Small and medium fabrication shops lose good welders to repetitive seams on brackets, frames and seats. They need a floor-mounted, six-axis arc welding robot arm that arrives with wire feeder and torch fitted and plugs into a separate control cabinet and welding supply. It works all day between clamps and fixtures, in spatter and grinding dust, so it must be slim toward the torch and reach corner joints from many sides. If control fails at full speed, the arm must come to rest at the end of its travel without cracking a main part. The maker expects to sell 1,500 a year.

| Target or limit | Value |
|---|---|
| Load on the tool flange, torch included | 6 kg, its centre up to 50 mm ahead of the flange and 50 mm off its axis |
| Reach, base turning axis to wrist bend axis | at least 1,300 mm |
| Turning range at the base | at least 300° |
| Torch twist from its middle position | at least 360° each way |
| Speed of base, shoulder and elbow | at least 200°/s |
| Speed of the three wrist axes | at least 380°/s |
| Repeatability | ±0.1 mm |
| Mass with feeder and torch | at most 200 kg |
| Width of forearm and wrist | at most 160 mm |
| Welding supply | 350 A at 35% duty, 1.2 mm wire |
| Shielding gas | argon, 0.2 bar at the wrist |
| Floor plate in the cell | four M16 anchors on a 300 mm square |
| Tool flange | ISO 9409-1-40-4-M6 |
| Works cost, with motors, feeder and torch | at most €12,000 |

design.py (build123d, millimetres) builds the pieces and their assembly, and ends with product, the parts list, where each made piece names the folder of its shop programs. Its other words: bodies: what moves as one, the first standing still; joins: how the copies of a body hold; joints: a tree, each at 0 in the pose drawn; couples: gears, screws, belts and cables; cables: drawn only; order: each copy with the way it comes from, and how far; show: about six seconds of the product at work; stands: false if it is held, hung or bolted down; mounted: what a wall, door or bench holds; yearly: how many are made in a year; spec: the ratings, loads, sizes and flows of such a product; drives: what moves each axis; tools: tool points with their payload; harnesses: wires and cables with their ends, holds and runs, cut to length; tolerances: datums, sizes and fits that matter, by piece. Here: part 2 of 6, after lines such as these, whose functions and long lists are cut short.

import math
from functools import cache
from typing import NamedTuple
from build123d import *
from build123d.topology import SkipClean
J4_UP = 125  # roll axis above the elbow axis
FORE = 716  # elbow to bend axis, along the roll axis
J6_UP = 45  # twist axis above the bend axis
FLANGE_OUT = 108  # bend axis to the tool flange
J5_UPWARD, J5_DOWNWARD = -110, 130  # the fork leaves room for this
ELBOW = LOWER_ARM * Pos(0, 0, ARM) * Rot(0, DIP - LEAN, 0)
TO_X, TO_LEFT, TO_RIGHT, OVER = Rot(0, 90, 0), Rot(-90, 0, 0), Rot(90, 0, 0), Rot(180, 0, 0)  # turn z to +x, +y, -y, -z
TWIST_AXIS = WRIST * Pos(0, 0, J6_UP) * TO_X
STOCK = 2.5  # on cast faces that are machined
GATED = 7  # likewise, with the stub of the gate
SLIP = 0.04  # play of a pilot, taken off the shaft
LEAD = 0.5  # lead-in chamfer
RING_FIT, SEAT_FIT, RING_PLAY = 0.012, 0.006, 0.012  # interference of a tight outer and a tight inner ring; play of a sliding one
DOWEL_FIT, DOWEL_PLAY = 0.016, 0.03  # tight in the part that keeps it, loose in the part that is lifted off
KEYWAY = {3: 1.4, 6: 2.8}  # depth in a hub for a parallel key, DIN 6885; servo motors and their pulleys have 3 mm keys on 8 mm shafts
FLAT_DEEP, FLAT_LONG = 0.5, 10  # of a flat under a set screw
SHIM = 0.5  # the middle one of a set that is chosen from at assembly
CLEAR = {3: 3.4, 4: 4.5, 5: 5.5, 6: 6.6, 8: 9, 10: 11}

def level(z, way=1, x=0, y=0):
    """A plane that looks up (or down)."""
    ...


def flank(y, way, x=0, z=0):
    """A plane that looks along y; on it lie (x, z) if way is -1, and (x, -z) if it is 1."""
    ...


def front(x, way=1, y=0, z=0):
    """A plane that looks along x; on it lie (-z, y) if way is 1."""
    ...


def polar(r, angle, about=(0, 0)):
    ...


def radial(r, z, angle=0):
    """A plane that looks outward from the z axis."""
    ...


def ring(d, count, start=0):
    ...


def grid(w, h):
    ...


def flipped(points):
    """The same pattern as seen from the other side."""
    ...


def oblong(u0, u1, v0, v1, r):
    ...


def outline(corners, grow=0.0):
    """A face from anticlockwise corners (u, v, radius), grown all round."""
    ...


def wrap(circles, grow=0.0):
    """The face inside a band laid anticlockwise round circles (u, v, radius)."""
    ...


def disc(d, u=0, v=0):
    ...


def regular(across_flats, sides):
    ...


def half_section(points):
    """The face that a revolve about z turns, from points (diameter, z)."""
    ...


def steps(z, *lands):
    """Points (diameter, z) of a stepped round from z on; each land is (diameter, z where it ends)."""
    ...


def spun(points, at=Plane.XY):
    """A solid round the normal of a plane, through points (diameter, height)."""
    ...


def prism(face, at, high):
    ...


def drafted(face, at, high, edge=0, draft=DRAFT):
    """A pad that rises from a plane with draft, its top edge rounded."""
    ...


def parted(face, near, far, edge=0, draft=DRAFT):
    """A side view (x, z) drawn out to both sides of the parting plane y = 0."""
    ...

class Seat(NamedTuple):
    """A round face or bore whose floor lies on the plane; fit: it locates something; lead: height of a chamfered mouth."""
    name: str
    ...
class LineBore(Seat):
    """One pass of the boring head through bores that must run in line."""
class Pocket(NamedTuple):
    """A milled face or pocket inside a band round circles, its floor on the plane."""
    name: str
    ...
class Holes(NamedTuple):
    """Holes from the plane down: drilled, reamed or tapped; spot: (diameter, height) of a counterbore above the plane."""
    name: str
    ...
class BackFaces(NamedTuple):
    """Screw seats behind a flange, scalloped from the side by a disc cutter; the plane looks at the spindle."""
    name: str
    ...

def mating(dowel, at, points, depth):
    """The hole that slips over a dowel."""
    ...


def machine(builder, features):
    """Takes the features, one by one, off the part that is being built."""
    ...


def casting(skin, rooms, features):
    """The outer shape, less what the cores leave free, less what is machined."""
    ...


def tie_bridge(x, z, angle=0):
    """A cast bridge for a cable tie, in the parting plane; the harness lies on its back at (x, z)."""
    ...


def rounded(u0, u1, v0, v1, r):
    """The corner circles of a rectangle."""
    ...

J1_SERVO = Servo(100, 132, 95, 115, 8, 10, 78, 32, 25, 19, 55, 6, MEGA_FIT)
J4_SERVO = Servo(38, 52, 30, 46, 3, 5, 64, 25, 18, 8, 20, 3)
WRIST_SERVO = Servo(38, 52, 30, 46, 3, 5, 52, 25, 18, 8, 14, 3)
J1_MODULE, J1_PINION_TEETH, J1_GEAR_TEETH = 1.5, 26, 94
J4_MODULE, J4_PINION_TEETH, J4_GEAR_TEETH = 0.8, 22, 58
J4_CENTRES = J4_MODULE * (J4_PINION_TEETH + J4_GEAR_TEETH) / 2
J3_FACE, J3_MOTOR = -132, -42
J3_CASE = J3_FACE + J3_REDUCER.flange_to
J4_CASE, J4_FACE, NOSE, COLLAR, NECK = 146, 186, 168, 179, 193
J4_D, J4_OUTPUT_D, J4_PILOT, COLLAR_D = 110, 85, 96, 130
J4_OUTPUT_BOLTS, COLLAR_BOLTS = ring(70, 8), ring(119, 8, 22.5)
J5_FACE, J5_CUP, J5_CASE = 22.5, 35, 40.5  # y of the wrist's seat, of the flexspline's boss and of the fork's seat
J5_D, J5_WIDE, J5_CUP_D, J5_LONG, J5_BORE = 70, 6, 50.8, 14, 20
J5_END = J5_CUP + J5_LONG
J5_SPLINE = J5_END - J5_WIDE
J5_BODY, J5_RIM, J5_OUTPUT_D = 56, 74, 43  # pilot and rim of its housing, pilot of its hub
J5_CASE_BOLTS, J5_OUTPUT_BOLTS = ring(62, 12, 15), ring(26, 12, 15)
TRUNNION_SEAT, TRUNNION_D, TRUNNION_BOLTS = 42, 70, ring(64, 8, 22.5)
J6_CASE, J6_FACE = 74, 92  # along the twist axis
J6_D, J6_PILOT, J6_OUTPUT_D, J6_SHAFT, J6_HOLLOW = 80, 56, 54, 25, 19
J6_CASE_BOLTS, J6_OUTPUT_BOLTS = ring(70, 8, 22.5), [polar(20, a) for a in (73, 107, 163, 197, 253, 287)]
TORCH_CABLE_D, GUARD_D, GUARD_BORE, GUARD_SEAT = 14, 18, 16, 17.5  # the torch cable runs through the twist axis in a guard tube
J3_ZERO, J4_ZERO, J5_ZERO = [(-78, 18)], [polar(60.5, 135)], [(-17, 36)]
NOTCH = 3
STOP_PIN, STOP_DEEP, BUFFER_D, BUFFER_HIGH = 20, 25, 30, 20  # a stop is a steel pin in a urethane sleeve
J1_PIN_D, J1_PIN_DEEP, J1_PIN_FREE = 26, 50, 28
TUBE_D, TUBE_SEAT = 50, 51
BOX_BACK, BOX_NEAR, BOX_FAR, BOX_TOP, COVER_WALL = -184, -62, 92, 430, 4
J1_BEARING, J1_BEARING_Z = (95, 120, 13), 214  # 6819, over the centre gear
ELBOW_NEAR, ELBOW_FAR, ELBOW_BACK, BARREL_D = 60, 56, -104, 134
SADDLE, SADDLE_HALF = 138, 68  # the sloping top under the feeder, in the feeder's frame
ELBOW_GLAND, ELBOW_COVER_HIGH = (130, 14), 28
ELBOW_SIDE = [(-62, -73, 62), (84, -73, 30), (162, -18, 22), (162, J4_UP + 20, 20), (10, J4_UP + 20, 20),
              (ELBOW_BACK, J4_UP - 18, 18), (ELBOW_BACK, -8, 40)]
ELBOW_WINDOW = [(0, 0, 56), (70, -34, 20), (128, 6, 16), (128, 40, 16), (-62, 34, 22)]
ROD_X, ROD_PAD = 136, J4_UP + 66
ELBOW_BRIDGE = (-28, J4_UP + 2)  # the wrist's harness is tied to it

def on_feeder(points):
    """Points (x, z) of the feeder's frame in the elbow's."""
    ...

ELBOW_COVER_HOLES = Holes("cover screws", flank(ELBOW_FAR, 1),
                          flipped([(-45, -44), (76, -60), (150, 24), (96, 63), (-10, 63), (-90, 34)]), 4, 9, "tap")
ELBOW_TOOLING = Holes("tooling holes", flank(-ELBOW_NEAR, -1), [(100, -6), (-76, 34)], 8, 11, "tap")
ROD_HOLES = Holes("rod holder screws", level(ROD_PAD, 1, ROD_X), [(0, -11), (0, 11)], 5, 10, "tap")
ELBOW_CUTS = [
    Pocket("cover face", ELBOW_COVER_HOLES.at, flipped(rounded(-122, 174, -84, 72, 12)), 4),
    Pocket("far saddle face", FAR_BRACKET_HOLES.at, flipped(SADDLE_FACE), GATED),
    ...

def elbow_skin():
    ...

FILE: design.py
def elbow_room():
    """Room for the J3 and J4 motors and the cable joints"""
    with BuildPart() as room:
        add(parted(outline([*ELBOW_SIDE[:3], (162, J4_UP - 60, 12), (138, J4_UP - 50, 4), (138, J4_UP + 20, 20),
                            (30, J4_UP + 20, 20), (ELBOW_BACK - 0.5, J4_UP - 26, 18), (ELBOW_BACK - 0.5, -8, 40)], -7),
                   ELBOW_NEAR - 8, ELBOW_FAR - 13))
        add(parted(outline(on_feeder(oblong(-48, 98, 90, SADDLE - 10, 12))), 38, 38))
        add(tie_bridge(*ELBOW_BRIDGE, 180), mode=Mode.SUBTRACT)
        add(spun([(40, 20), (104, 76), (108, 122), (92, 130), (92, J4_CASE + STOCK), (J4_D - 5, J4_CASE + STOCK),
                  (J4_D - 5, NOSE + 40)], front(0, 1, 0, J4_UP)))
        extrude(front(110, 1, 0, J4_UP) * wrap(rounded(20, 53.5, -21.5, 21.5, 5)), NOSE - 105)  # notch that passes the J4 motor
        extrude(flank(30, 1) * wrap(flipped(ELBOW_WINDOW)), 60)
        add(spun([(124, -70), (118, J3_MOTOR + STOCK)], flank(0, 1)), mode=Mode.SUBTRACT)
        add(spun([(109, J3_CASE - 30), (107, J3_CASE + 16), (30, J3_CASE + 16), (30, -30)], flank(0, 1)))
    return room.part


def make_elbow_housing():
    return casting(elbow_skin(), [elbow_room()], [ELBOW_TOOLING, *ELBOW_CUTS])


ELBOW_COVER_SCREWS = Holes("screw holes", level(4), ELBOW_COVER_HOLES.points, CLEAR[4], 7, spot=(8, 3))
ELBOW_COVER_CUTS = [Pocket("rim", level(0, -1), [(u, v, r + 20) for u, v, r in ELBOW_WINDOW], GATED), ELBOW_COVER_SCREWS]


def elbow_cover_skin():
    """Closes the elbow's far side over the J3 motor"""
    with BuildPart() as skin:
        add(drafted(wrap(flipped(ELBOW_WINDOW), 12.5), level(-STOCK), 5 + STOCK, 1.5))
        add(drafted(wrap(flipped(ELBOW_WINDOW), 2), level(0), ELBOW_COVER_HIGH, 12, 4))
        fillet(skin.edges(Select.NEW), 2)
    return skin.part


def elbow_cover_room():
    return drafted(wrap(flipped(ELBOW_WINDOW), 2 - COVER_WALL), level(-STOCK), ELBOW_COVER_HIGH + STOCK - COVER_WALL, 8, 4)


def make_elbow_cover():
    return casting(elbow_cover_skin(), [elbow_cover_room()], ELBOW_COVER_CUTS)


# ---------------------------------------------------------------- forearm with its fork, and the belt covers
FOREARM_ROWS = [(NECK - 2, 108), (230, 107), (295, 98), (380, 86), (440, 81), (494, 82), (535, 83)]  # x, diameter
FOREARM_WALL = 6
FORK_FROM, FORK_R, FORK_HALF, FORK_GAP, COVER_SEAT = FORE - 209, 42.5, 48, 35, 53
FORK_ROOT = FORE - 103.5  # the torch cable passes here when the wrist bends fully up
J5_MOTOR_X, J6_MOTOR_X, WRIST_MOTOR_Y = FORE - 174, FORE - 129, 50
J5_RISE = 6  # the far cheek holds the J5 gear, and its motor, belt and cover stand this much further out
BELT_COVER_HIGH, BELT_COVER_TAIL, BELT_COVER_WALL = 14.5, 34, 3.2
TAIL_BACK = 4  # a cover's tail is centred this far behind its motor, so that the gasket's land runs unbroken round the motor plate
FACET_WIDE, FACET_HIGH = 16, 7.5  # round each belt cover; it clears the shoulder when the arm is folded
BELT_COVER_POINTS = [(-92, -26), (-44, -28), (-44, 28), (-92, 26)]
PLATE, PLATE_LONG, PLATE_WIDE, PLATE_CORNER, PLATE_SCREW, TENSION = 3, 62, 42, 16, 25.5, 1  # of a motor plate
# On the far side a hatch lies over the harness's tie and the motors' plugs
PLUG_HATCH, FOREARM_BRIDGE = flank(44, 1, FORE - 260), (FORE - 286, -22)
HATCH_RIM, HATCH_WINDOW = oblong(-44, 44, -27, 27, 8), oblong(-33, 33, -20, 20, 8)
PLUG_HATCH_HOLES = Holes("hatch screws", PLUG_HATCH, grid(77, 36), 4, 7.5, "tap")


def cheek(way, motor, rise, flange_y, flange_d, bolts):
    """One side of the fork: cover seat, reducer or trunnion seat and motor window; the tapped holes come last."""
    seat, flange = flank(way * (COVER_SEAT + rise), way, FORE), flank(way * flange_y, way, FORE)
    plate, long, wide = flank(way * (WRIST_MOTOR_Y + rise), way, motor), PLATE_LONG / 2 + TENSION + 0.5, PLATE_WIDE / 2 + 1
    return [Pocket("cover seat", seat, [(0, 0, FORK_R + 4), (motor - FORE - TAIL_BACK, 0, FORK_R)], 4),
            Seat("flange seat", flange, flange_d + 1, COVER_SEAT + rise - flange_y + 1),
            Seat("pilot bore", flank(way * (FORK_GAP - 2), way, FORE), J5_BODY - 0.2, 10, lead=flange_y - FORK_GAP + 2),
            Pocket("motor plate seat", plate, rounded(-long, long, -wide, wide, PLATE_CORNER), 4),
            Pocket("motor window", flank(way * 38, way, motor), rounded(-21.5, 21.5, -21, 21, 3.5), 13 + rise),
            Seat("encoder recess", flank(-way * 46.5, way, motor), 33, 8),
            Holes("flange screws", flange, bolts, 3, 8.5, "tap"),
            Holes("plate screws", plate, ring(2 * PLATE_SCREW, 2), 3, 11.5, "tap"),
            Holes("cover screws", seat, BELT_COVER_POINTS, 4, 9.5, "tap")]


J5_CHEEK = cheek(1, J5_MOTOR_X, J5_RISE, J5_CASE, J5_RIM, J5_CASE_BOLTS)
J6_CHEEK = cheek(-1, J6_MOTOR_X, 0, TRUNNION_SEAT, TRUNNION_D, TRUNNION_BOLTS)
COLLAR_HOLES = Holes("collar screws", front(COLLAR, -1), COLLAR_BOLTS, CLEAR[5], NECK - COLLAR + 1)
COLLAR_DOWEL = Holes("collar dowel", level(COLLAR - J4_FACE), [polar(59.5, 180)], 5, 4, "ream")  # in the J4 flange
FOREARM_CUTS = [*J5_CHEEK, *J6_CHEEK,
                LineBore("both pilot bores", flank(J5_CASE + 1, -1, FORE), J5_BODY, J5_CASE + TRUNNION_SEAT + 2),
                Holes("J5 zero hole", flank(-COVER_SEAT, -1, FORE), J5_ZERO, 3, COVER_SEAT - FORK_GAP + 1, "ream"),
                Pocket("hatch face", PLUG_HATCH, rounded(-48, 46, -33, 33, 10.5), 4), PLUG_HATCH_HOLES,
                Seat("collar face", front(COLLAR, -1), COLLAR_D + 12, 7),
                Seat("collar bore", front(NECK + 3, -1), J4_PILOT, 18, True, NECK + 3 - COLLAR),
                BackFaces("screw seats", front(NECK, -1), ring(149, 8, 22.5), 40, 6), COLLAR_HOLES,
                mating(COLLAR_DOWEL, COLLAR_HOLES.at, flipped(COLLAR_DOWEL.points), 5),
                Holes("J4 zero hole", COLLAR_HOLES.at, flipped(J4_ZERO), 4, NECK - COLLAR + 4, "ream")]


def cover_outline(motor):
    return [(0, 0, FORK_R - 1), (motor - FORE - TAIL_BACK, 0, BELT_COVER_TAIL)]


def tube(rows):
    """A smooth round body along x through rows (x, diameter)."""
    curve = Edge.make_spline([Vector(x, 0, d / 2) for x, d in rows])
    a, b = Vector(rows[0][0], 0, 0), Vector(rows[-1][0], 0, 0)
    return Solid.revolve(Face(Wire([curve, Edge.make_line(curve @ 1, b), Edge.make_line(b, a), Edge.make_line(a, curve @ 0)])),
                         360, Axis.X)


def forearm_skin():
    with BuildPart() as skin:
        add(tube(FOREARM_ROWS))
        add(spun([(0, COLLAR - 2 * STOCK), (COLLAR_D, COLLAR - STOCK), (COLLAR_D, NECK - LEAD), (COLLAR_D - 4, NECK + 1.5),
                  (100, NECK + 4)], front(0)))
        add(spun([(78, FORK_FROM - 20), (87, FORK_FROM - 14), (87, FORK_FROM + 14)], front(0)))  # band at the fork's root
        for y, z in ring(2, 4):  # ribs that run out of the collar
            root, tip = Vector(NECK - 4, 49 * y, 49 * z), Vector(420, 31 * y, 31 * z)
            add(Solid.make_cone(13, 8, (tip - root).length, Plane(root, z_dir=tip - root)))
        add(parted(wrap([(FORE, 0, FORK_R + 1), (FORK_FROM + 16, 28, 16), (FORK_FROM + 16, -28, 16)]), FORK_HALF, FORK_HALF, 9,
                   1))
        for way, motor, rise in ((1, J5_MOTOR_X, J5_RISE), (-1, J6_MOTOR_X, 0)):
            add(drafted(wrap(cover_outline(motor), 0.6), flank(way * 30, way, FORE), COVER_SEAT + rise + STOCK - 30, draft=1))
        add(spun([(50, -40), (44, -FORK_HALF - 3)], flank(0, 1, J5_MOTOR_X)))  # swelling over the J5 encoder
        add(drafted(outline(HATCH_RIM, 1), PLUG_HATCH.offset(-22), 22 + STOCK))
    return skin.part


def forearm_rooms():
    """The tube with the motor room; the gap of the fork."""
    with BuildPart() as room:
        add(tube([(COLLAR - 45, 91), (NECK, 91), *[(x, d - 2 * FOREARM_WALL) for x, d in FOREARM_ROWS[2:]]]))
        add(parted(outline([(FORK_FROM + 9, -36, 12), (FORK_ROOT - 5, -36, 6), (FORK_ROOT - 5, 7, 6), (FORK_ROOT - 15.5, 36, 6),
                            (FORK_FROM + 9, 36, 12)]), 41, 41))
        for way, motor in ((1, J5_MOTOR_X), (-1, J6_MOTOR_X)):
            add(drafted(outline(oblong(-18, 18, -17, 17, 6)), flank(way * 30, way, motor), 50))
        extrude(PLUG_HATCH.offset(-24) * outline(HATCH_WINDOW), 50)
        add(tie_bridge(*FOREARM_BRIDGE), mode=Mode.SUBTRACT)
    with BuildPart() as gap:
        extrude(Plane.XZ * outline([(FORK_ROOT, -70, 0), (FORE + 70, -70, 0), (FORE + 70, 70, 0), (FORK_ROOT - 16, 70, 0),
                                    (FORK_ROOT - 16, 47, 0), (FORK_ROOT, 5, 10)]), FORK_GAP, both=True)
        add(parted(disc(J5_BODY - 4, FORE), 75, 75))
        # relief for the wrist's flare, bent fully up
        add(Pos(FORE, 0, 0) * Rot(0, J5_UPWARD - 2, 0) * spun([(66, 50), (J6_D + 4, 62), (J6_D + 4, 100)], front(0, 1, 0, J6_UP)))
    return room.part, gap.part


def make_forearm():
    return casting(forearm_skin(), forearm_rooms(), FOREARM_CUTS)


BELT_COVER_SCREWS = Holes("screw holes", level(7), BELT_COVER_POINTS, CLEAR[4], 9, spot=(8, 9))


def belt_cover_cuts(motor):
    return [Pocket("rim", level(0, -1), [(u, v, r + 6) for u, v, r in cover_outline(motor)], GATED), BELT_COVER_SCREWS]


def belt_cover_skin(motor, wall=0):
    """Its outside, or its inside behind a wall."""
    rows = ((wall, -STOCK), (wall + 0.3, BELT_COVER_HIGH - FACET_HIGH - 0.65 * wall), (FACET_WIDE + 0.2 * wall, BELT_COVER_HIGH - wall))
    with BuildPart() as skin:
        loft([level(z) * wrap(cover_outline(motor), -inset) for inset, z in rows], ruled=True)
        fillet([edge for edge in skin.edges() if (edge @ 0).Z > 0 and abs((edge @ 1 - edge @ 0).Z) < 0.01], 5 - wall)
    return skin.part


def belt_cover_room(motor):
    with BuildPart() as room:
        add(belt_cover_skin(motor, BELT_COVER_WALL))
        for u, v in flipped(BELT_COVER_POINTS):  # screw bosses
            add(drafted(wrap([(u, v, 6), (u, v + math.copysign(12, v), 7)]), level(BELT_COVER_HIGH, -1),
                        BELT_COVER_HIGH + STOCK + 1, draft=2), mode=Mode.SUBTRACT)
    return room.part


def make_j5_belt_cover():
    return casting(belt_cover_skin(J5_MOTOR_X), [belt_cover_room(J5_MOTOR_X)], belt_cover_cuts(J5_MOTOR_X))


def make_j6_belt_cover():
    return casting(belt_cover_skin(J6_MOTOR_X), [belt_cover_room(J6_MOTOR_X)], belt_cover_cuts(J6_MOTOR_X))


# ---------------------------------------------------------------- wrist body
WRIST_HUB_D, WRIST_HALF, WRIST_BARREL_D, WRIST_BACK = 76, 31, 67, -24


def on_twist(x, way=1):
    return front(x, way, 0, J6_UP)


J5_OUTPUT_THREADS = Holes("J5 output screws", flank(J5_FACE, 1), J5_OUTPUT_BOLTS, 3, 7.5, "tap")
J6_CASE_HOLES = Holes("J6 case screws", on_twist(J6_CASE), J6_CASE_BOLTS, 3, 7, "tap")
J5_DOWEL = Holes("J5 dowel", flank(J5_FACE, 1), [polar(17, 90)], 3, 5, "ream")
BUSH_THREADS = Holes("cable flange screws", on_twist(WRIST_BACK, -1), ring(40, 2, 90), 4, 8.5, "tap")
# Where the bearings begin: those of the wrist on the bend axis, of a small miter gear, of the idler's top and of the miter wheel
SUPPORT_BEARING_Y, OUTPUT_BEARING_Y, MITER_BEARING, IDLER_BEARING, WHEEL_BEARING = 19, 25.5, 13, 12.5, 23
GEAR_ROOM_D, GEAR_ROOM_HALF, IDLER_SCREW_Z, IDLER_CAP_Z, IDLER_CAP_D = 48, 18, 25, -32, 38
ZERO_BOSS = J6_UP - J5_ZERO[0][1]  # below the twist axis, inside the upper gear room
# Each miter pair has a closed room, packed with NLGI 2 reducer grease, which stays at the teeth in every pose; the wheel's sealed
# bearing parts it from the J6 reducer's own. Ports of the two rooms, and the one that reaches the idler gear's set screw
GREASE_HOLES = Holes("grease ports", flank(32, 1, 0, J6_UP), [(13, 0), (46, 0)], 6, 12, "tap", (10, 3))
KEY_PORT = Holes("key port", front(WRIST_BACK, -1, 0, IDLER_SCREW_Z), [(0, 0)], 6, 8, "tap")
IDLER_CAP_THREADS = Holes("idler cap screws", level(IDLER_CAP_Z, -1), ring(31, 4, 45), 3, 7, "tap")
WRIST_CUTS = [
    Seat("trunnion face", flank(-WRIST_HALF, -1), 60, 4),
    Seat("inner ring relief", flank(1 - SUPPORT_BEARING_Y, -1), 49, 14),
    Seat("support bearing seat", flank(-SUPPORT_BEARING_Y, -1), 52 - RING_FIT, 13, True, WRIST_HALF - SUPPORT_BEARING_Y),
    Seat("cross gear way", flank(0, -1), 22, SUPPORT_BEARING_Y),
    Seat("cross gear bearing seat", flank(0.3 - MITER_BEARING, -1), 24 + RING_PLAY, 6, True, 5.3),
    Holes("J5 zero hole", flank(-25, -1), J5_ZERO, 3, 5, "ream", (6, 9)),
    Seat("reducer recess", flank(J5_FACE + 2, 1), J5_BODY + 2, 10),
    Seat("J5 output seat", flank(J5_FACE, 1), J5_OUTPUT_D, 3, True, 2), J5_OUTPUT_THREADS, J5_DOWEL, GREASE_HOLES,
    Seat("idler cap seat", IDLER_CAP_THREADS.at, IDLER_CAP_D + 1, 8),
    Seat("idler gear way", level(IDLER_BEARING - 1, -1), 22, IDLER_BEARING - IDLER_CAP_Z),
    Seat("lower idler bearing seat", level(0.3 - MITER_BEARING, -1), 24 + RING_PLAY, 20, True, 0.3 - MITER_BEARING - IDLER_CAP_Z),
    Seat("idler hub way", level(IDLER_SCREW_Z, -1), 17, 14),
    Seat("upper idler bearing seat", level(IDLER_BEARING + 5.1, -1), 19 + RING_PLAY, 7, True),
    IDLER_CAP_THREADS,
    Seat("J6 case face", on_twist(J6_CASE), J6_D + 12, GATED),
    Seat("J6 case bore", on_twist(J6_CASE - 10), J6_PILOT, 11, True, 10),
    Seat("quill room", on_twist(WHEEL_BEARING + 7), 50, 35),
    Seat("wheel way", on_twist(GEAR_ROOM_HALF - 2), 33, 15),
    Seat("wheel bearing seat", on_twist(WHEEL_BEARING - 0.1), 37 + RING_PLAY, 8, True, 7.1),
    J6_CASE_HOLES, Pocket("J6 zero notch", on_twist(J6_CASE - 4), [(-J6_D / 2 - out, 0, NOTCH / 2) for out in (1, 6)], 5),
    Seat("cable flange face", on_twist(WRIST_BACK, -1), 60, 12),
    Seat("guard tube seat", on_twist(2 - GEAR_ROOM_HALF, -1), GUARD_SEAT, 9, True), BUSH_THREADS, KEY_PORT]


def wrist_skin():
    with BuildPart() as skin:
        add(spun([(0, WRIST_BACK - 4), (49, WRIST_BACK - STOCK), (WRIST_BARREL_D - 4, -8), (WRIST_BARREL_D, 0),
                  (WRIST_BARREL_D - 1, 54), (J6_D, 64), (J6_D, J6_CASE + STOCK), (0, J6_CASE + 5.5)], on_twist(0)))
        add(parted(disc(WRIST_HUB_D), WRIST_HALF + 1.6, WRIST_HALF + 1, 3))
        fillet(skin.edges(Select.NEW), 2.5)
        add(parted(wrap([(0, 0, 30), (44, 26, 14), (0, 44, 14)]), 24, 24, 10))
        top = J6_UP + J6_D / 2 + 3  # lug of the zero notch
        add(parted(outline([(52, top - 12, 0), (J6_CASE + 2, top - 12, 0), (J6_CASE + 2, top, 0), (62, top, 3)]), 6, 6))
        add(spun([(47, -WRIST_HALF - 3), (44, -SUPPORT_BEARING_Y - 1.5)], flank(0, 1)), mode=Mode.SUBTRACT)
    return skin.part


def wrist_room():
    """The upper miter pair's room and the quill's, with the web between them"""
    with BuildPart() as room:
        add(spun(steps(-GEAR_ROOM_HALF, (GEAR_ROOM_D, GEAR_ROOM_HALF)), on_twist(0)))
        fillet(room.edges().filter_by(GeomType.CIRCLE), 3)
        add(spun(steps(WRIST_BACK - 20, (13, 0), (28, WHEEL_BEARING + 7 + STOCK), (45, J6_CASE + 35)), on_twist(0)))
        for _, v in BUSH_THREADS.points:  # screw bosses; the near one reaches down behind the J5 zero hole and keeps it blind
            foot = [(ZERO_BOSS, v, 5), (ZERO_BOSS, 1.3 * v, 6)] if v > 0 else []
            extrude(BUSH_THREADS.at * wrap([(0, v, 5), *foot, (0, 1.3 * v, 6)]), -15, mode=Mode.SUBTRACT)
    return room.part


def make_wrist_body():
    return casting(wrist_skin(), [wrist_room()], WRIST_CUTS)


# ---------------------------------------------------------------- turned pieces and gears
def turned(outside, inside=(), edge=LEAD):
    """The closed section of a turned piece from its outer and inner points (diameter, z), with its square edges chamfered."""
    loop = list(outside) + (list(inside)[::-1] or [(0, outside[-1][1]), (0, outside[0][1])])
    section = []
    for k, (d, z) in enumerate(loop):
        a, b = (Vector((p[0] - d) / 2, p[1] - z) for p in (loop[k - 1], loop[(k + 1) % len(loop)]))
        size = min(edge, a.length / 2 - 0.1, b.length / 2 - 0.1)
        drilled_step = k >= len(outside) and d < 15 and outside[0][1] < z < outside[-1][1]
        if d and b.normalized().cross(a.normalized()).Z > 0.999 and size >= 0.2 and not drilled_step:
            section += [(d + 2 * size * v.normalized().X, z + size * v.normalized().Y) for v in (a, b)]
        else:
            section.append((d, z))
    return section


class Teeth(NamedTuple):
    module: float
    count: int
    start: float
    end: float
    backlash: float = 0.04

    @property
    def pitch_d(self):
        return self.module * self.count

    @property
    def tip_d(self):
        return self.pitch_d + 2 * self.module

    def gap(self):
        """The face between two involute teeth, on +x."""
        pressure = math.radians(20)
        base, root, tip = self.pitch_d / 2 * math.cos(pressure), self.pitch_d / 2 - 1.25 * self.module, self.tip_d / 2 + 0.2

        def on_flank(r, side, less=0.0):
            roll = math.acos(min(base / r, 1))
            half = math.pi / 2 / self.count + self.backlash / self.pitch_d - less / r
            half += math.tan(roll) - roll - math.tan(pressure) + pressure
            return polar(r, side * math.degrees(half))

        foot = max(base, root + 0.3 * self.module)
        flanks = [Edge.make_three_point_arc(*(on_flank(r, side) for r in (foot, (foot + tip) / 2, tip))) for side in (-1, 1)]
        floor = Wire.make_polygon([on_flank(foot, -1), on_flank(root, -1, 0.15 * self.module),
                                   on_flank(root, 1, 0.15 * self.module), on_flank(foot, 1)], close=False)
        return Face(Wire([*flanks, *floor.edges(), Edge.make_line(on_flank(tip, -1), on_flank(tip, 1))]))

    def gaps(self):
        """The solids between the teeth; a tooth lies on +x."""
        gap = prism(self.gap(), level(self.start - 0.5), self.end - self.start + 1)
        return [gap.rotate(Axis.Z, 360 * (k + 0.5) / self.count) for k in range(self.count)]


class Miter(NamedTuple):
    """The teeth of a 45 degree bevel gear whose apex is the origin; their lengthwise curve isn't drawn"""
    module: float
    count: int
    face: float
    backlash: float = 0.04

    @property
    def cone(self):
        return self.module * self.count / math.sqrt(2)

    @property
    def toe(self):
        """z of the flat inside the teeth."""
        return round(self.point(self.face, -1.5)[1], 1)

    def point(self, inward, modules):
        """Diameter and z, so far in from the heel and so far above the pitch cone."""
        share, high = 1 - inward / self.cone, modules * self.module
        return share * (self.cone + high) * math.sqrt(2), share * (self.cone - high) / math.sqrt(2)

    def section(self, bore, *hub):
        heel = self.point(0, -1.5)
        return turned([(self.point(self.face, -1.5)[0], self.toe), self.point(self.face, 1), self.point(0, 1), heel,
                       *steps(heel[1], *hub)], steps(self.toe, (bore, hub[-1][1])), 0.3)

    def gaps(self, phase):
        """The solids between the teeth; a tooth lies at the phase angle."""
        face = Pos(-self.cone, 0) * Teeth(self.module, self.count * math.sqrt(2), 0, 0, self.backlash).gap()
        ends = [Plane(Vector(1, 0, 1).normalized() * self.cone * share, (1, 0, -1), (1, 0, 1))
                * face.outer_wire().scale(share, about=(0, 0, 0)) for share in (0.6, 1.1)]
        gap = Solid.make_loft(ends, True)
        return [gap.rotate(Axis.Z, phase + 360 * (k + 0.5) / self.count) for k in range(self.count)]


def revolved(section, *features):
    """A piece that is turned, then drilled and milled."""
    with BuildPart() as piece:
        revolve(half_section(section), Axis.Z)
        machine(piece, features)
    return piece.part


def geared(section, teeth, *features):
    with BuildPart() as gear:
        revolve(half_section(section), Axis.Z)
        machine(gear, features)
        add(teeth.gaps(), mode=Mode.SUBTRACT)
    return gear.part


# J1: the tube that leads the harness through the reducer, and the spur stage
J1_TUBE_FIT, J4_TUBE_FIT, GUARD_FIT = 0.08, 0.06, 0.05  # interference: twice the two IT6 bands
J1_TUBE_LEAD = [(TUBE_SEAT + J1_TUBE_FIT, 18), (TUBE_D, 20)]
J1_TUBE = turned(steps(-4, (54, 0), J1_TUBE_LEAD[0]) + [J1_TUBE_LEAD[1], (TUBE_D, 162)], steps(-4, (45, 162)))
J1_LINER = turned(steps(-8, (54, -4), (45.1, 20)) + steps(24, (44.8, 166)),
                  [(50, -8), (44, -6), (42, -2), (42, 163), (43.4, 166)], 0.3)
J1_GEAR_Z, SUN_PILOT = 198, 62
J1_GEAR_TOOTH = Teeth(J1_MODULE, J1_GEAR_TEETH, 0, 14)
J1_GEAR_SEAT = J1_BEARING[0] + 2 * SEAT_FIT
J1_GEAR = turned(steps(0, (J1_GEAR_TOOTH.tip_d, 14), (101, J1_BEARING_Z - J1_GEAR_Z), (J1_GEAR_SEAT, 29)),
                 steps(0, (SUN_PILOT, 8), (85, 29)))
J1_GEAR_HOLES = Holes("screw holes", level(8), ring(74, 6), CLEAR[5], 9)
J1_PINION_TOOTH = Teeth(J1_MODULE, J1_PINION_TEETH, 49, 65)
J1_PINION = turned(steps(25, (34, 49), (J1_PINION_TOOTH.tip_d, 65)), steps(25, (J1_SERVO.shaft, 65)))
J1_PINION_HOLE = Holes("set screw", radial(17.5, 36, 90), [(0, 0)], 6, 9, "tap")
J1_STOP_PIN = turned(steps(-J1_PIN_DEEP, (J1_PIN_D - SLIP, J1_PIN_FREE), (STOP_PIN, J1_PIN_FREE + BUFFER_HIGH)))


def make_j1_stop_pin():
    """Set in with retaining compound of low strength, so that it can be drawn."""
    return revolved(J1_STOP_PIN)


def make_j1_cable_tube():
    return revolved(J1_TUBE)


def make_j1_tube_liner():
    return revolved(J1_LINER)


def make_j1_centre_gear():
    return geared(J1_GEAR, J1_GEAR_TOOTH, J1_GEAR_HOLES)


def keyed(hub, servo, end):
    """A hub with the keyway for a motor's shaft, from z = 0 to the end."""
    with BuildPart() as part:
        add(hub)
        with BuildSketch():
            Rectangle(servo.shaft / 2 + KEYWAY[servo.key], servo.key, align=(Align.MIN, Align.CENTER))
        extrude(amount=end, mode=Mode.SUBTRACT)
    return part.part


def make_j1_pinion():
    return keyed(geared(J1_PINION, J1_PINION_TOOTH, J1_PINION_HOLE), J1_SERVO, J1_PINION_TOOTH.end)


# J4: motor mount, spur stage, cable tube and the flange that carries the forearm
J4_MOTOR, J4_MOUNT_HIGH, J4_MOUNT_PILOT, J4_TUBE_D, J4_HOLLOW = 116, 30, 64, 22, 29
J4_GEAR_Z = 128
J4_GEAR_TOOTH = Teeth(J4_MODULE, J4_GEAR_TEETH, 0, 7)
J4_GEAR = turned(steps(0, (J4_GEAR_TOOTH.tip_d, 7), (J4_HOLLOW - SLIP, 10)), steps(0, (24, 10)), 0.3)
J4_GEAR_HOLES = Holes("screw holes", level(0, -1), ring(33.5, 4, 45), CLEAR[3], 7.1)
J4_PINION_TOOTH = Teeth(J4_MODULE, J4_PINION_TEETH, 11, 20)
J4_PINION = turned(steps(3.5, (15.4, 11), (J4_PINION_TOOTH.tip_d, 20)), steps(3.5, (J4_SERVO.shaft, 20)), 0.3)
J4_PINION_HOLE = Holes("set screw", radial(8, 7, 90), [(0, 0)], 3, 5, "tap")
J4_TUBE = turned(steps(-3, (25, 0), (J4_TUBE_D + J4_TUBE_FIT, 7)) + steps(9, (J4_TUBE_D - 0.4, 80)),
                 [(22, -3), (19, 0), (19, 80)], 0.3)
J4_FLANGE = turned(steps(NOSE + 1 - J4_FACE, (COLLAR_D, COLLAR - J4_FACE), (J4_PILOT - SLIP, 7)),
                   steps(NOSE + 1 - J4_FACE, (J4_OUTPUT_D + 2, -5), (J4_OUTPUT_D, 0), (28, 7)))
J4_FLANGE_HOLES = Holes("output screws", level(7), J4_OUTPUT_BOLTS, CLEAR[5], 8)
J4_FLANGE_THREADS = Holes("collar screws", level(COLLAR - J4_FACE), COLLAR_BOLTS, 5, 12, "tap")
J4_DOWEL = Holes("output dowel", level(0, -1), [polar(35, -22.5)], 5, 4, "ream")
J4_FLANGE_CUTS = [J4_FLANGE_HOLES, J4_FLANGE_THREADS, J4_DOWEL, COLLAR_DOWEL,
                  Holes("J4 zero hole", COLLAR_DOWEL.at, J4_ZERO, 4, COLLAR - NOSE, "ream")]
J4_MOUNT_HOLES = Holes("mount screws", level(0, -1), ring(74, 3, 60), CLEAR[4], J4_MOUNT_HIGH + 3)
J4_MOTOR_HOLES = Holes("motor screws", level(0, -1, J4_CENTRES), J4_SERVO.bolts, 3, 8, "tap")
J4_MOUNT_CUTS = [Pocket("motor face", level(0, -1), rounded(-54, 112, -54, 54, 26), GATED),
                 Seat("motor pilot", level(3, -1, J4_CENTRES), J4_SERVO.pilot, 4, True, 3),
                 Seat("pinion room", level(22, -1, J4_CENTRES), 24, 20),
                 Seat("tube bore", level(10, -1), J4_TUBE_D, 11, True, 10), J4_MOUNT_HOLES, J4_MOTOR_HOLES,
                 Pocket("reducer face", level(J4_MOUNT_HIGH), rounded(-54, 112, -54, 54, 26), 4),
                 Seat("reducer pilot", level(J4_MOUNT_HIGH - 6), J4_MOUNT_PILOT, 7, True, 6),
                 Seat("gear room", level(7), 52, 18)]


def j4_mount_skin():
    with BuildPart() as mount:
        add(drafted(disc(87), level(-STOCK), J4_MOUNT_HIGH + 2 * STOCK))
        add(drafted(outline(oblong(20, 52, -20, 20, 5)), level(-STOCK), J4_MOUNT_HIGH - 2, 2, 1))
        add(spun([(42, 10), (46, J4_MOUNT_HIGH + 3)]), mode=Mode.SUBTRACT)
    return mount.part


def make_j4_motor_mount():
    return casting(j4_mount_skin(), [], J4_MOUNT_CUTS)


def make_j4_gear():
    return geared(J4_GEAR, J4_GEAR_TOOTH, J4_GEAR_HOLES)


def make_j4_pinion():
    return keyed(geared(J4_PINION, J4_PINION_TOOTH, J4_PINION_HOLE), J4_SERVO, J4_PINION_TOOTH.end)


def make_j4_cable_tube():
    return revolved(J4_TUBE)


def make_j4_flange():
    return revolved(J4_FLANGE, *J4_FLANGE_CUTS)


# J5 and J6: motor plates, the J5 gear's housing and hub, the shafts on the bend axis, the idler and the quill
PLATE_THREADS = Holes("motor screws", level(0, -1), WRIST_SERVO.bolts, 3, PLATE + 1, "tap")
BELT_PITCH, BELT_WIDE, PULLEY_TEETH = 3, 6, 24  # 3GT
PULLEY_D, PULLEY_WIDE, PULLEY_Y = BELT_PITCH * PULLEY_TEETH / math.pi - 0.76, 10, 53.6
KEY, KEY_LONG, KEY_FLOOR = WRIST_SERVO.key, 8, 2.2  # DIN 6885 A 3 x 3 x 8
KEY_ENDS = [(way * (KEY_LONG - KEY) / 2, 0, KEY / 2) for way in (-1, 1)]
J5_KEYSEAT, J6_KEYSEAT = (Pocket("keyseat", radial(KEY_FLOOR, PULLEY_Y + rise + PULLEY_WIDE / 2, 180), KEY_ENDS, 2)
                          for rise in (J5_RISE, 0))
SUPPORT_SEAT, SHAFT_SEAT, QUILL_SEAT, PULLEY_SEAT = 40 - RING_PLAY, 8 + SEAT_FIT, J6_SHAFT + 2 * SEAT_FIT, WRIST_SERVO.shaft - 0.02
OUTPUT_SEAT, IDLER_SEAT, TRUNNION_NECK = 40 + 2 * SEAT_FIT, 10 + SEAT_FIT, 42
J5_BEARINGS, J6_BEARING = (32, 53), 38  # where the three 688 begin
TRUNNION = turned([(38.6, SUPPORT_BEARING_Y)]
                  + steps(SUPPORT_BEARING_Y + 1.5, (SUPPORT_SEAT, SUPPORT_BEARING_Y + 7), (TRUNNION_NECK, 35.5),
                          (J5_BODY - SLIP, TRUNNION_SEAT), (TRUNNION_D, 50), (26, 52.5)),
                  steps(SUPPORT_BEARING_Y, (24, J6_BEARING - 1), (16 + RING_PLAY, J6_BEARING + 5.1), (13, 45), (16, 52.5)), 0.3)
TRUNNION_HOLES = Holes("screw holes", level(50), TRUNNION_BOLTS, CLEAR[3], 9)
JACKING_THREADS = Holes("jacking threads", TRUNNION_HOLES.at, ring(64, 2, 90), 3, 9, "tap")
# The wrist turns on two 6808, between the shoulders of trunnion and housing; the shim under the housing takes out their end play
J5_HOUSING = turned(steps(OUTPUT_BEARING_Y - 0.3, (J5_BODY - SLIP, J5_CASE + SHIM), (J5_RIM, J5_SPLINE + 3)),
                    steps(OUTPUT_BEARING_Y - 0.3, (52 + RING_PLAY, OUTPUT_BEARING_Y + 7), (49, J5_CUP - 1), (53, J5_SPLINE),
                          (J5_D, J5_SPLINE + 3)), 0.3)
J5_HOUSING_HOLES = Holes("screw holes", level(J5_SPLINE), J5_CASE_BOLTS, CLEAR[3], 3)
J5_HUB = turned(steps(J5_FACE, (J5_OUTPUT_D - SLIP, OUTPUT_BEARING_Y), (OUTPUT_SEAT, OUTPUT_BEARING_Y + 7), (32, J5_CUP),
                      (J5_BORE - SLIP, J5_CUP + 2.5)),
                steps(J5_FACE, (13, J5_BEARINGS[0] - 0.1), (16 + RING_PLAY, J5_CUP + 2.5)), 0.3)
J5_HUB_CUTS = [Holes("screw holes", level(J5_FACE, -1), J5_OUTPUT_BOLTS, CLEAR[3], J5_CUP - J5_FACE + 1),
               mating(J5_DOWEL, level(J5_FACE, -1), flipped(J5_DOWEL.points), 6)]
J5_CAP = turned(steps(J5_END - 2.5, (J5_RIM, J5_END + 6), (26, J5_BEARINGS[1] + 6.1)),
                steps(J5_END - 2.5, (J5_D, J5_END), (53, J5_BEARINGS[1] + 0.3), (16 + RING_PLAY, J5_BEARINGS[1] + 5.1),
                      (13, J5_BEARINGS[1] + 6.1)), 0.3)
J5_CAP_HOLES = Holes("screw holes", level(J5_END + 6), J5_CASE_BOLTS, CLEAR[3], 7)

J5_SHAFT = turned(steps(J5_BEARINGS[0], (SHAFT_SEAT, J5_BEARINGS[0] + 5), (10.4, J5_SPLINE + 1), (J5_BORE - SLIP, J5_END),
                        (33, J5_END + 2), (10.4, J5_BEARINGS[1]), (SHAFT_SEAT, J5_BEARINGS[1] + 5))
                  + steps(J5_BEARINGS[1] + 6, (PULLEY_SEAT, 64 + J5_RISE)), edge=0.3)
J5_SHAFT_HOLES = Holes("screw holes", level(J5_END + 2), ring(26, 4, 45), CLEAR[3], 2.1)
# Two pairs of miter gears and an idler shaft lead J6 from the bend axis up to the twist axis; a shim sets each pair's backlash
SMALL_MITER, LARGE_MITER = Miter(1, 20, 4), Miter(1, 30, 5)
SMALL_BACK, SMALL_SCREW, LARGE_BACK = 26, 22, 24  # from the apex: a gear's back, and its set screw
CROSS_SHAFT = turned(steps(SMALL_MITER.toe + 0.5, (PULLEY_SEAT, SMALL_BACK + SHIM), (14, 35), (10.4, J6_BEARING), (SHAFT_SEAT, 52))
                     + steps(53, (PULLEY_SEAT, 64)), edge=0.3)
IDLER_SHAFT = turned(steps(-SMALL_BACK, (PULLEY_SEAT, -SMALL_MITER.toe), (12, IDLER_BEARING), (IDLER_SEAT, J6_UP - LARGE_BACK - SHIM),
                           (PULLEY_SEAT, 32)), edge=0.3)
CROSS_FLAT, *IDLER_FLATS = (Pocket("flat", radial(4 - FLAT_DEEP, z, 180), [(0, -4, 2.9), (0, 4, 2.9)], 1)
                            for z in (SMALL_SCREW, -SMALL_SCREW, IDLER_SCREW_Z))
IDLER_SPIGOT = -IDLER_CAP_Z - MITER_BEARING - 5
IDLER_CAP = turned(steps(-IDLER_SPIGOT, (24 - SLIP, 0), (IDLER_CAP_D, 3)), edge=0.3)
IDLER_CAP_HOLES = Holes("screw holes", level(3), IDLER_CAP_THREADS.points, CLEAR[3], 4)
IDLER_CAP_CUTS = [Seat("room for the hub", level(-2, -1), 21, IDLER_SPIGOT), IDLER_CAP_HOLES]
QUILL_FROM, WHEEL_END = WHEEL_BEARING + 7, 42
QUILL = turned(steps(QUILL_FROM, (28, QUILL_FROM + 1), (32, 58)), steps(QUILL_FROM, (J6_SHAFT, 58)), 0.3)
QUILL_HOLES = [Holes("screw hole", radial(16, z, angle), [(0, 0)], 3.2, 5) for z in (52, 36) for angle in (0, 120, 240)]
TOOL_FLANGE_HIGH = FLANGE_OUT - J6_FACE
GUARD_SEAL_Z, BUSH_Z, BUSH_D = 7.8, TOOL_FLANGE_HIGH - 5, 22  # seats of the seal and the bush that run on the guard tube
# ISO 9409-1-40-4-M6: 50 h8 outside, 25 H7 inside
TOOL_FLANGE = turned(steps(-3, (60, TOOL_FLANGE_HIGH - 6), (49.98, TOOL_FLANGE_HIGH)),
                     steps(-3, (J6_OUTPUT_D, 0), (32 + RING_PLAY, 4.1), (29, 4.6), (24, GUARD_SEAL_Z), (BUSH_D, BUSH_Z),
                           (25, TOOL_FLANGE_HIGH)), 0.3)
TOOL_FLANGE_HOLES = Holes("output screws", level(9), J6_OUTPUT_BOLTS, CLEAR[3], 10, spot=(6, 8))
TOOL_THREADS = Holes("tool screws", level(TOOL_FLANGE_HIGH), ring(40, 4, 45), 6, 10, "tap")
TOOL_PIN_HOLE = Holes("pin hole", level(TOOL_FLANGE_HIGH), [(20, 0)], 6, 6, "ream")
J6_DOWEL = Holes("output dowel", level(0, -1), [polar(22, 90)], 3, 5, "ream")
TOOL_FLANGE_CUTS = [TOOL_FLANGE_HOLES, TOOL_THREADS, TOOL_PIN_HOLE, J6_DOWEL,
                    Pocket("J6 zero notch", level(2, -1), [(-30 - out, 0, NOTCH / 2) for out in (0, 4)], 6)]
GUARD_END = FLANGE_OUT - 4.5
GUARD_OUTSIDE = [(GUARD_D - 0.8, WRIST_BACK), *steps(WRIST_BACK + 0.5, (GUARD_SEAT + GUARD_FIT, 1.5 - GEAR_ROOM_HALF)),
                 *steps(2.5 - GEAR_ROOM_HALF, (GUARD_D - 0.1, GUARD_END - 0.7)), (GUARD_D - 0.8, GUARD_END)]
GUARD_MOUTH = GUARD_BORE + 0.8
GUARD_TUBE = turned(GUARD_OUTSIDE, [(GUARD_MOUTH, WRIST_BACK), *steps(WRIST_BACK + 0.4, (GUARD_BORE, GUARD_END - 0.4)),
                                    (GUARD_MOUTH, GUARD_END)], 0)


def make_motor_plate():
    """Its slots tension the belt."""
    with BuildPart() as plate:
        with BuildSketch():
            RectangleRounded(PLATE_LONG, PLATE_WIDE, PLATE_CORNER)
            Circle(WRIST_SERVO.pilot / 2 + 0.2, mode=Mode.SUBTRACT)
            with Locations(*ring(2 * PLATE_SCREW, 2)):
                SlotCenterToCenter(2 * TENSION, CLEAR[3], mode=Mode.SUBTRACT)
        extrude(amount=PLATE)
        machine(plate, [PLATE_THREADS])
    return plate.part


def make_j5_housing():
    return revolved(J5_HOUSING, J5_HOUSING_HOLES)


def make_j5_hub():
    return revolved(J5_HUB, *J5_HUB_CUTS)


def make_j5_input_shaft():
    return revolved(J5_SHAFT, J5_SHAFT_HOLES, J5_KEYSEAT)


def make_j5_bearing_cap():
    return revolved(J5_CAP, J5_CAP_HOLES)


def make_trunnion():
    return revolved(TRUNNION, TRUNNION_HOLES, JACKING_THREADS)


def make_j6_cross_shaft():
    return revolved(CROSS_SHAFT, J6_KEYSEAT, CROSS_FLAT)


def make_j6_idler_shaft():
    return revolved(IDLER_SHAFT, *IDLER_FLATS)


def make_j6_idler_cap():
    """Closes the lower gear room and takes the idler's thrust."""
    return revolved(IDLER_CAP, *IDLER_CAP_CUTS)


def make_j6_quill():
    return revolved(QUILL, *QUILL_HOLES)


def make_tool_flange():
    return revolved(TOOL_FLANGE, *TOOL_FLANGE_CUTS)


def make_j6_guard_tube():
    """Stands still in the wrist with the torch cable, and keeps it off all that turns and out of the grease."""
    return revolved(GUARD_TUBE)


# ---------------------------------------------------------------- torch
SENSOR_END, HOLDER_END, NECK_FROM = 162, 214, 244
NECK_D, NECK_WALL, NECK_FIRST, NECK_BEND, NECK_R, NECK_LAST = 14, 2.5, 72, 22, 70, 30  # the neck's bend
# The live neck lies in a glass sleeve inside a steel jacket, which the body and a mica ring hold off all live metal
SLEEVE_D, JACKET_D, JACKET_FROM, SLEEVE_PLAY, NECK_RING, NECK_THREAD = 16, 18, 31, 0.2, 4, 10
STICK_OUT = 65  # neck's end to the wire's tip
# Holder and body are piloted, dowelled and screwed to the shock sensor. In the insulating body a split brass clamp
# grips the rotary connector and the neck, which a key pin clocks; it carries the welding current from one to the other
TORCH_TURN, TORCH_BOLTS, TORCH_PIN, SENSOR_PILOT, BODY_PILOT = 45, ring(42, 4, 45), [polar(21, 24)], 28, 34
CLAMP_D, CLAMP_FROM, CLAMP_LONG, NECK_SHANK, SHANK_LONG, NECK_KEY = 30, 10, 46, NECK_D - 0.08, 27, 3
# The clamp's four screws are live: each lies deep in a hole of its own, between the earthed torch screws, under a rubber plug
CLAMP_BOLTS = [(10.5, 6.5), (10.5, 35)]  # across the slit
STAY_Z, STAY_ANGLES, PLUG_D, PLUG_HIGH = 5, (90, 180), 8, 6  # the two that hold the clamp; the plugs
HOLDER_LONG = HOLDER_END - SENSOR_END
TORCH_HOLDER = turned([(50, 0), (50, 6), (56, 6), (56, 36), (50, 46), (50, HOLDER_LONG)],
                      steps(0, (SENSOR_PILOT, HOLDER_LONG - 4), (BODY_PILOT, HOLDER_LONG)))
HOLDER_DOWELS = [Holes("dowel", level(0, -1), flipped(TORCH_PIN), 3, 5, "ream"),
                 Holes("dowel", level(HOLDER_LONG), TORCH_PIN, 3, 5, "ream")]
TORCH_HOLDER_CUTS = [*HOLDER_DOWELS, *[Holes("screw holes", end.at, TORCH_BOLTS, CLEAR[4], 27) for end in HOLDER_DOWELS]]
HOLDER_RECESSES = [Holes("recess", radial(28, 22, angle), [(0, 0)], 14, 2.5, point=118) for angle in range(0, 360, 90)]
TORCH_BODY = turned(steps(-3, (BODY_PILOT - SLIP, 0), (58, 21)) + [(48, 25), (46, 34), (33, 68), (33, 82)],
                    steps(-3, (CLAMP_D, CLAMP_FROM + CLAMP_LONG), (SLEEVE_D + 0.5, NECK_FROM + JACKET_FROM - HOLDER_END),
                          (JACKET_D + 0.3, 82)))
TORCH_SEATS = [Seat("screw seats", level(9, 1, *point), 8, 60) for point in TORCH_BOLTS]
STAY_HOLES = [Holes("stay screw", radial(18, CLAMP_FROM + STAY_Z, angle), [(0, 0)], CLEAR[4], 4, spot=(PLUG_D, 12))
              for angle in STAY_ANGLES]
CLAMP_WAYS = [Seat("way to a clamp screw", Plane(Rot(0, 0, -TORCH_TURN) * flank(-4, -1, x, CLAMP_FROM + z).location), PLUG_D, 26)
              for x, z in CLAMP_BOLTS]
TORCH_BODY_CUTS = [*TORCH_SEATS, Holes("screw holes", level(0, -1), TORCH_BOLTS, CLEAR[4], 10), *STAY_HOLES,
                   mating(HOLDER_DOWELS[1], level(0, -1), flipped(TORCH_PIN), 6), *CLAMP_WAYS]
NECK_CLAMP = turned(steps(0, (CLAMP_D - SLIP, CLAMP_LONG)), steps(0, (NECK_D, CLAMP_LONG)))
CLAMP_SCREWS = Holes("clamp screws", flank(-4.5, -1), CLAMP_BOLTS, CLEAR[4], 4, spot=(PLUG_D, 10))
NECK_KEY_HOLE = Holes("key pin", radial(CLAMP_D / 2, NECK_FROM + 3.5 - HOLDER_END - CLAMP_FROM, 180), [(0, 0)], NECK_KEY, 9, "ream")
STAY_THREADS = [Holes("stay thread", radial(CLAMP_D / 2, STAY_Z, angle + TORCH_TURN), [(0, 0)], 4, 9, "tap") for angle in STAY_ANGLES]
NECK_CLAMP_CUTS = [CLAMP_SCREWS, Holes("clamp threads", flank(-0.5, -1), CLAMP_BOLTS, 4, 14.5, "tap"),
                   Pocket("slit", radial(6.5, 0), [(2, 0, 1.5), (-CLAMP_LONG - 2, 0, 1.5)], 9)]
NECK_SLOT = Pocket("key slot", flank(4, 1), [(0, v, (NECK_KEY + DOWEL_PLAY) / 2) for v in (-4.5, 3)], 4)
CABLE_FLANGE_D, CABLE_FLANGE = 49, 3
CABLE_BUSH = turned(steps(-3, (BUSH_D + 0.1, 0), (24.6, 0.8)), steps(-3, (GUARD_D + 0.1, 0.8)), 0.3)
UNDERCUT_D, UNDERCUT = NECK_D + 0.3, 3.15  # lets the neck's end seat on the tip holder's floor, for current and heat
TIP_HOLDER = turned(steps(-NECK_THREAD, (18, 4), (12, 26)),
                    steps(-NECK_THREAD, (NECK_D, -UNDERCUT), (UNDERCUT_D, 0), (5, 16), (6, 26)), 0.3)
GAS_HOLES = Holes("gas holes", radial(6, 10), [(0, 0)], 2.5, 13)
# M6; a cone leads the 1.2 mm wire in
CONTACT_TIP = turned(steps(18, (6, 24), (4.6, 26), (8, 43)) + [(5, 50)], [(3.3, 18)] + steps(19, (1.3, 50)), 0.3)
GAS_NOZZLE = turned([(25, -7), (25, 30), (19, 52)], steps(-7, (22.6, -3), (22, 10), (21, 32)) + [(16, 52)], 0.3)  # M22 x 1
HOLDER, BODY = (TWIST_AXIS * Pos(0, 0, z) * Rot(0, 0, TORCH_TURN) for z in (SENSOR_END, HOLDER_END))
CLAMP = TWIST_AXIS * Pos(0, 0, HOLDER_END + CLAMP_FROM)
NECK_START = TWIST_AXIS * Pos(0, 0, NECK_FROM) * Rot(0, 0, 90)
NECK_END = NECK_START * Pos(NECK_R, 0, NECK_FIRST) * Rot(0, NECK_BEND, 0) * Pos(-NECK_R, 0, NECK_LAST)


def bent(d, wall, first, *bends):
    """A rod or tube that starts along z and bends toward x; each bend is (angle, radius, straight after it)."""
    at = Pos(0, 0, first)
    path = [Edge.make_line((0, 0, 0), at.position)]
    for angle, r, straight in bends:
        r = math.copysign(r, angle)
        half, end = (at * Pos(r, 0, 0) * Rot(0, angle * share, 0) * Pos(-r, 0, 0) for share in (0.5, 1))
        path += [Edge.make_three_point_arc(at.position, half.position, end.position),
                 Edge.make_line(end.position, (at := end * Pos(0, 0, straight)).position)]
    with BuildPart() as rod:
        with BuildSketch():
            Circle(d / 2)
            if wall:
                Circle(d / 2 - wall, mode=Mode.SUBTRACT)
        sweep(path=Wire(path))
    return rod.part


def flat_cut(plane):
    return prism(regular(FLAT_LONG, 4), plane, 2 * FLAT_DEEP)


def make_cable_bush():
    """Bears the guard tube's front end in the tool flange"""
    return revolved(CABLE_BUSH)


def make_torch_holder():
    return revolved(TORCH_HOLDER, *TORCH_HOLDER_CUTS, *HOLDER_RECESSES)


def make_torch_body():
    return revolved(TORCH_BODY, *TORCH_BODY_CUTS)


def make_neck_clamp():
    return revolved(NECK_CLAMP, *STAY_THREADS, NECK_KEY_HOLE, *NECK_CLAMP_CUTS)


def neck_tube():
    return bent(NECK_D, NECK_WALL, NECK_FIRST, (NECK_BEND, NECK_R, NECK_LAST))


def make_torch_neck():
    with BuildPart() as neck:
        add(neck_tube())
        extrude(disc(NECK_D + 1) - disc(NECK_SHANK), SHANK_LONG, mode=Mode.SUBTRACT)
        machine(neck, [NECK_SLOT])
    return neck.part


def make_tip_holder():
    return revolved(TIP_HOLDER, GAS_HOLES)


def make_contact_tip():
    return revolved(CONTACT_TIP)


def make_gas_nozzle():
    return revolved(GAS_NOZZLE)


# ---------------------------------------------------------------- feeder mounting and the rod that holds up the torch cable
WIRE_Y, WIRE_Z = 20, 242  # the wire's line in the feeder's frame
SHEET, BRACKET_FROM, BRACKET_TO, BRACKET_TOP, BRACKET_LEG, BRACKET_HOLE = 3, -62, 112, SADDLE + 7, 33, 7
BED_FROM, BED_TO, BED_WIDE, BED_HIGH, BED_Y = -190, 126, 80, 16, 15
BED_TOP = BRACKET_TOP + BED_HIGH
TIES, TIE_Y = (-48, 96), -46  # bridges for cable ties
BED_POINTS = [(u + 5, v + BED_Y) for u, v in grid(100, 50)]
STUD_D, STUD_LONG = 5, 16  # self-clinching
BED_HOLES = Holes("stud holes", level(5), BED_POINTS, CLEAR[5], 6, spot=(14, BED_HIGH - 4))
FEEDER_THREADS = Holes("feeder screws", level(BED_HIGH), [(u - 1, v + BED_Y) for u, v in grid(150, 60)], 5, 11.5, "tap")
SUPPORT_THREADS = Holes("support screws", level(BED_HIGH), [(-180, 9), (-162, 9)], 4, 10.5, "tap")
VALVE_X, VALVE_PORTS = 104, (front(0, 1, -6, 9), front(0, 1, 6, 14))
VALVE_THREADS = Holes("valve screws", level(BED_HIGH), [(VALVE_X + 12, WIRE_Y - 20), (VALVE_X + 12, WIRE_Y + 20)], 4, 10.5, "tap")
SUPPORT_Y = WIRE_Y + 8.5
SUPPORT_SIDE = [(-189, 6, 0), (-153, 6, 0), (-153, 72, 6), (-292, 72, 4), (-292, 59, 4), (-189, 42, 6)]  # x, height over the bed
SUPPORT_HOLE = Holes("clip screw", flank(SUPPORT_Y, -1), [(-268, WIRE_Z - BED_TOP - 15.5)], CLEAR[5], SHEET + 1)
ROD_D, ROD_FIRST, ROD_BENDS = 8, 23, ((38, 54, 229), (-22, 54, 25))
ROD_FLAT = radial(ROD_D / 2 - FLAT_DEEP, 11, -90)
ROD_HOLDER_LONG, ROD_HOLDER_WIDE, ROD_HOLDER_HIGH = 44, 32, 14
ROD_HOLDER_HOLES = [Holes("screw holes", level(ROD_HOLDER_HIGH), ROD_HOLES.points, CLEAR[5], 15),
                    Holes("rod bore", front(ROD_HOLDER_LONG - 8, 1, 0, 5.5), [(0, 0)], ROD_D + 0.1, 22),
                    Holes("set screw", flank(ROD_HOLDER_WIDE / 2, 1, 25, 5.5), [(0, 0)], 5, 13.5, "tap")]
ROD_START = ELBOW * Pos(ROD_X + 14, 0, ROD_PAD + 5.5) * TO_X * Rot(0, 0, 180)
ROD_END = ROD_START * Pos(0, 0, ROD_FIRST)
for _angle, _r, _straight in ROD_BENDS:
    ROD_END *= Pos(math.copysign(_r, _angle), 0, 0) * Rot(0, _angle, 0) * Pos(-math.copysign(_r, _angle), 0, _straight)


def tie_slots():
    return Sketch([outline(oblong(x - 4, x + 4, TIE_Y + by - 1.6, TIE_Y + by + 1.6, 1.5)) for x in TIES for by in (-4, 4)])
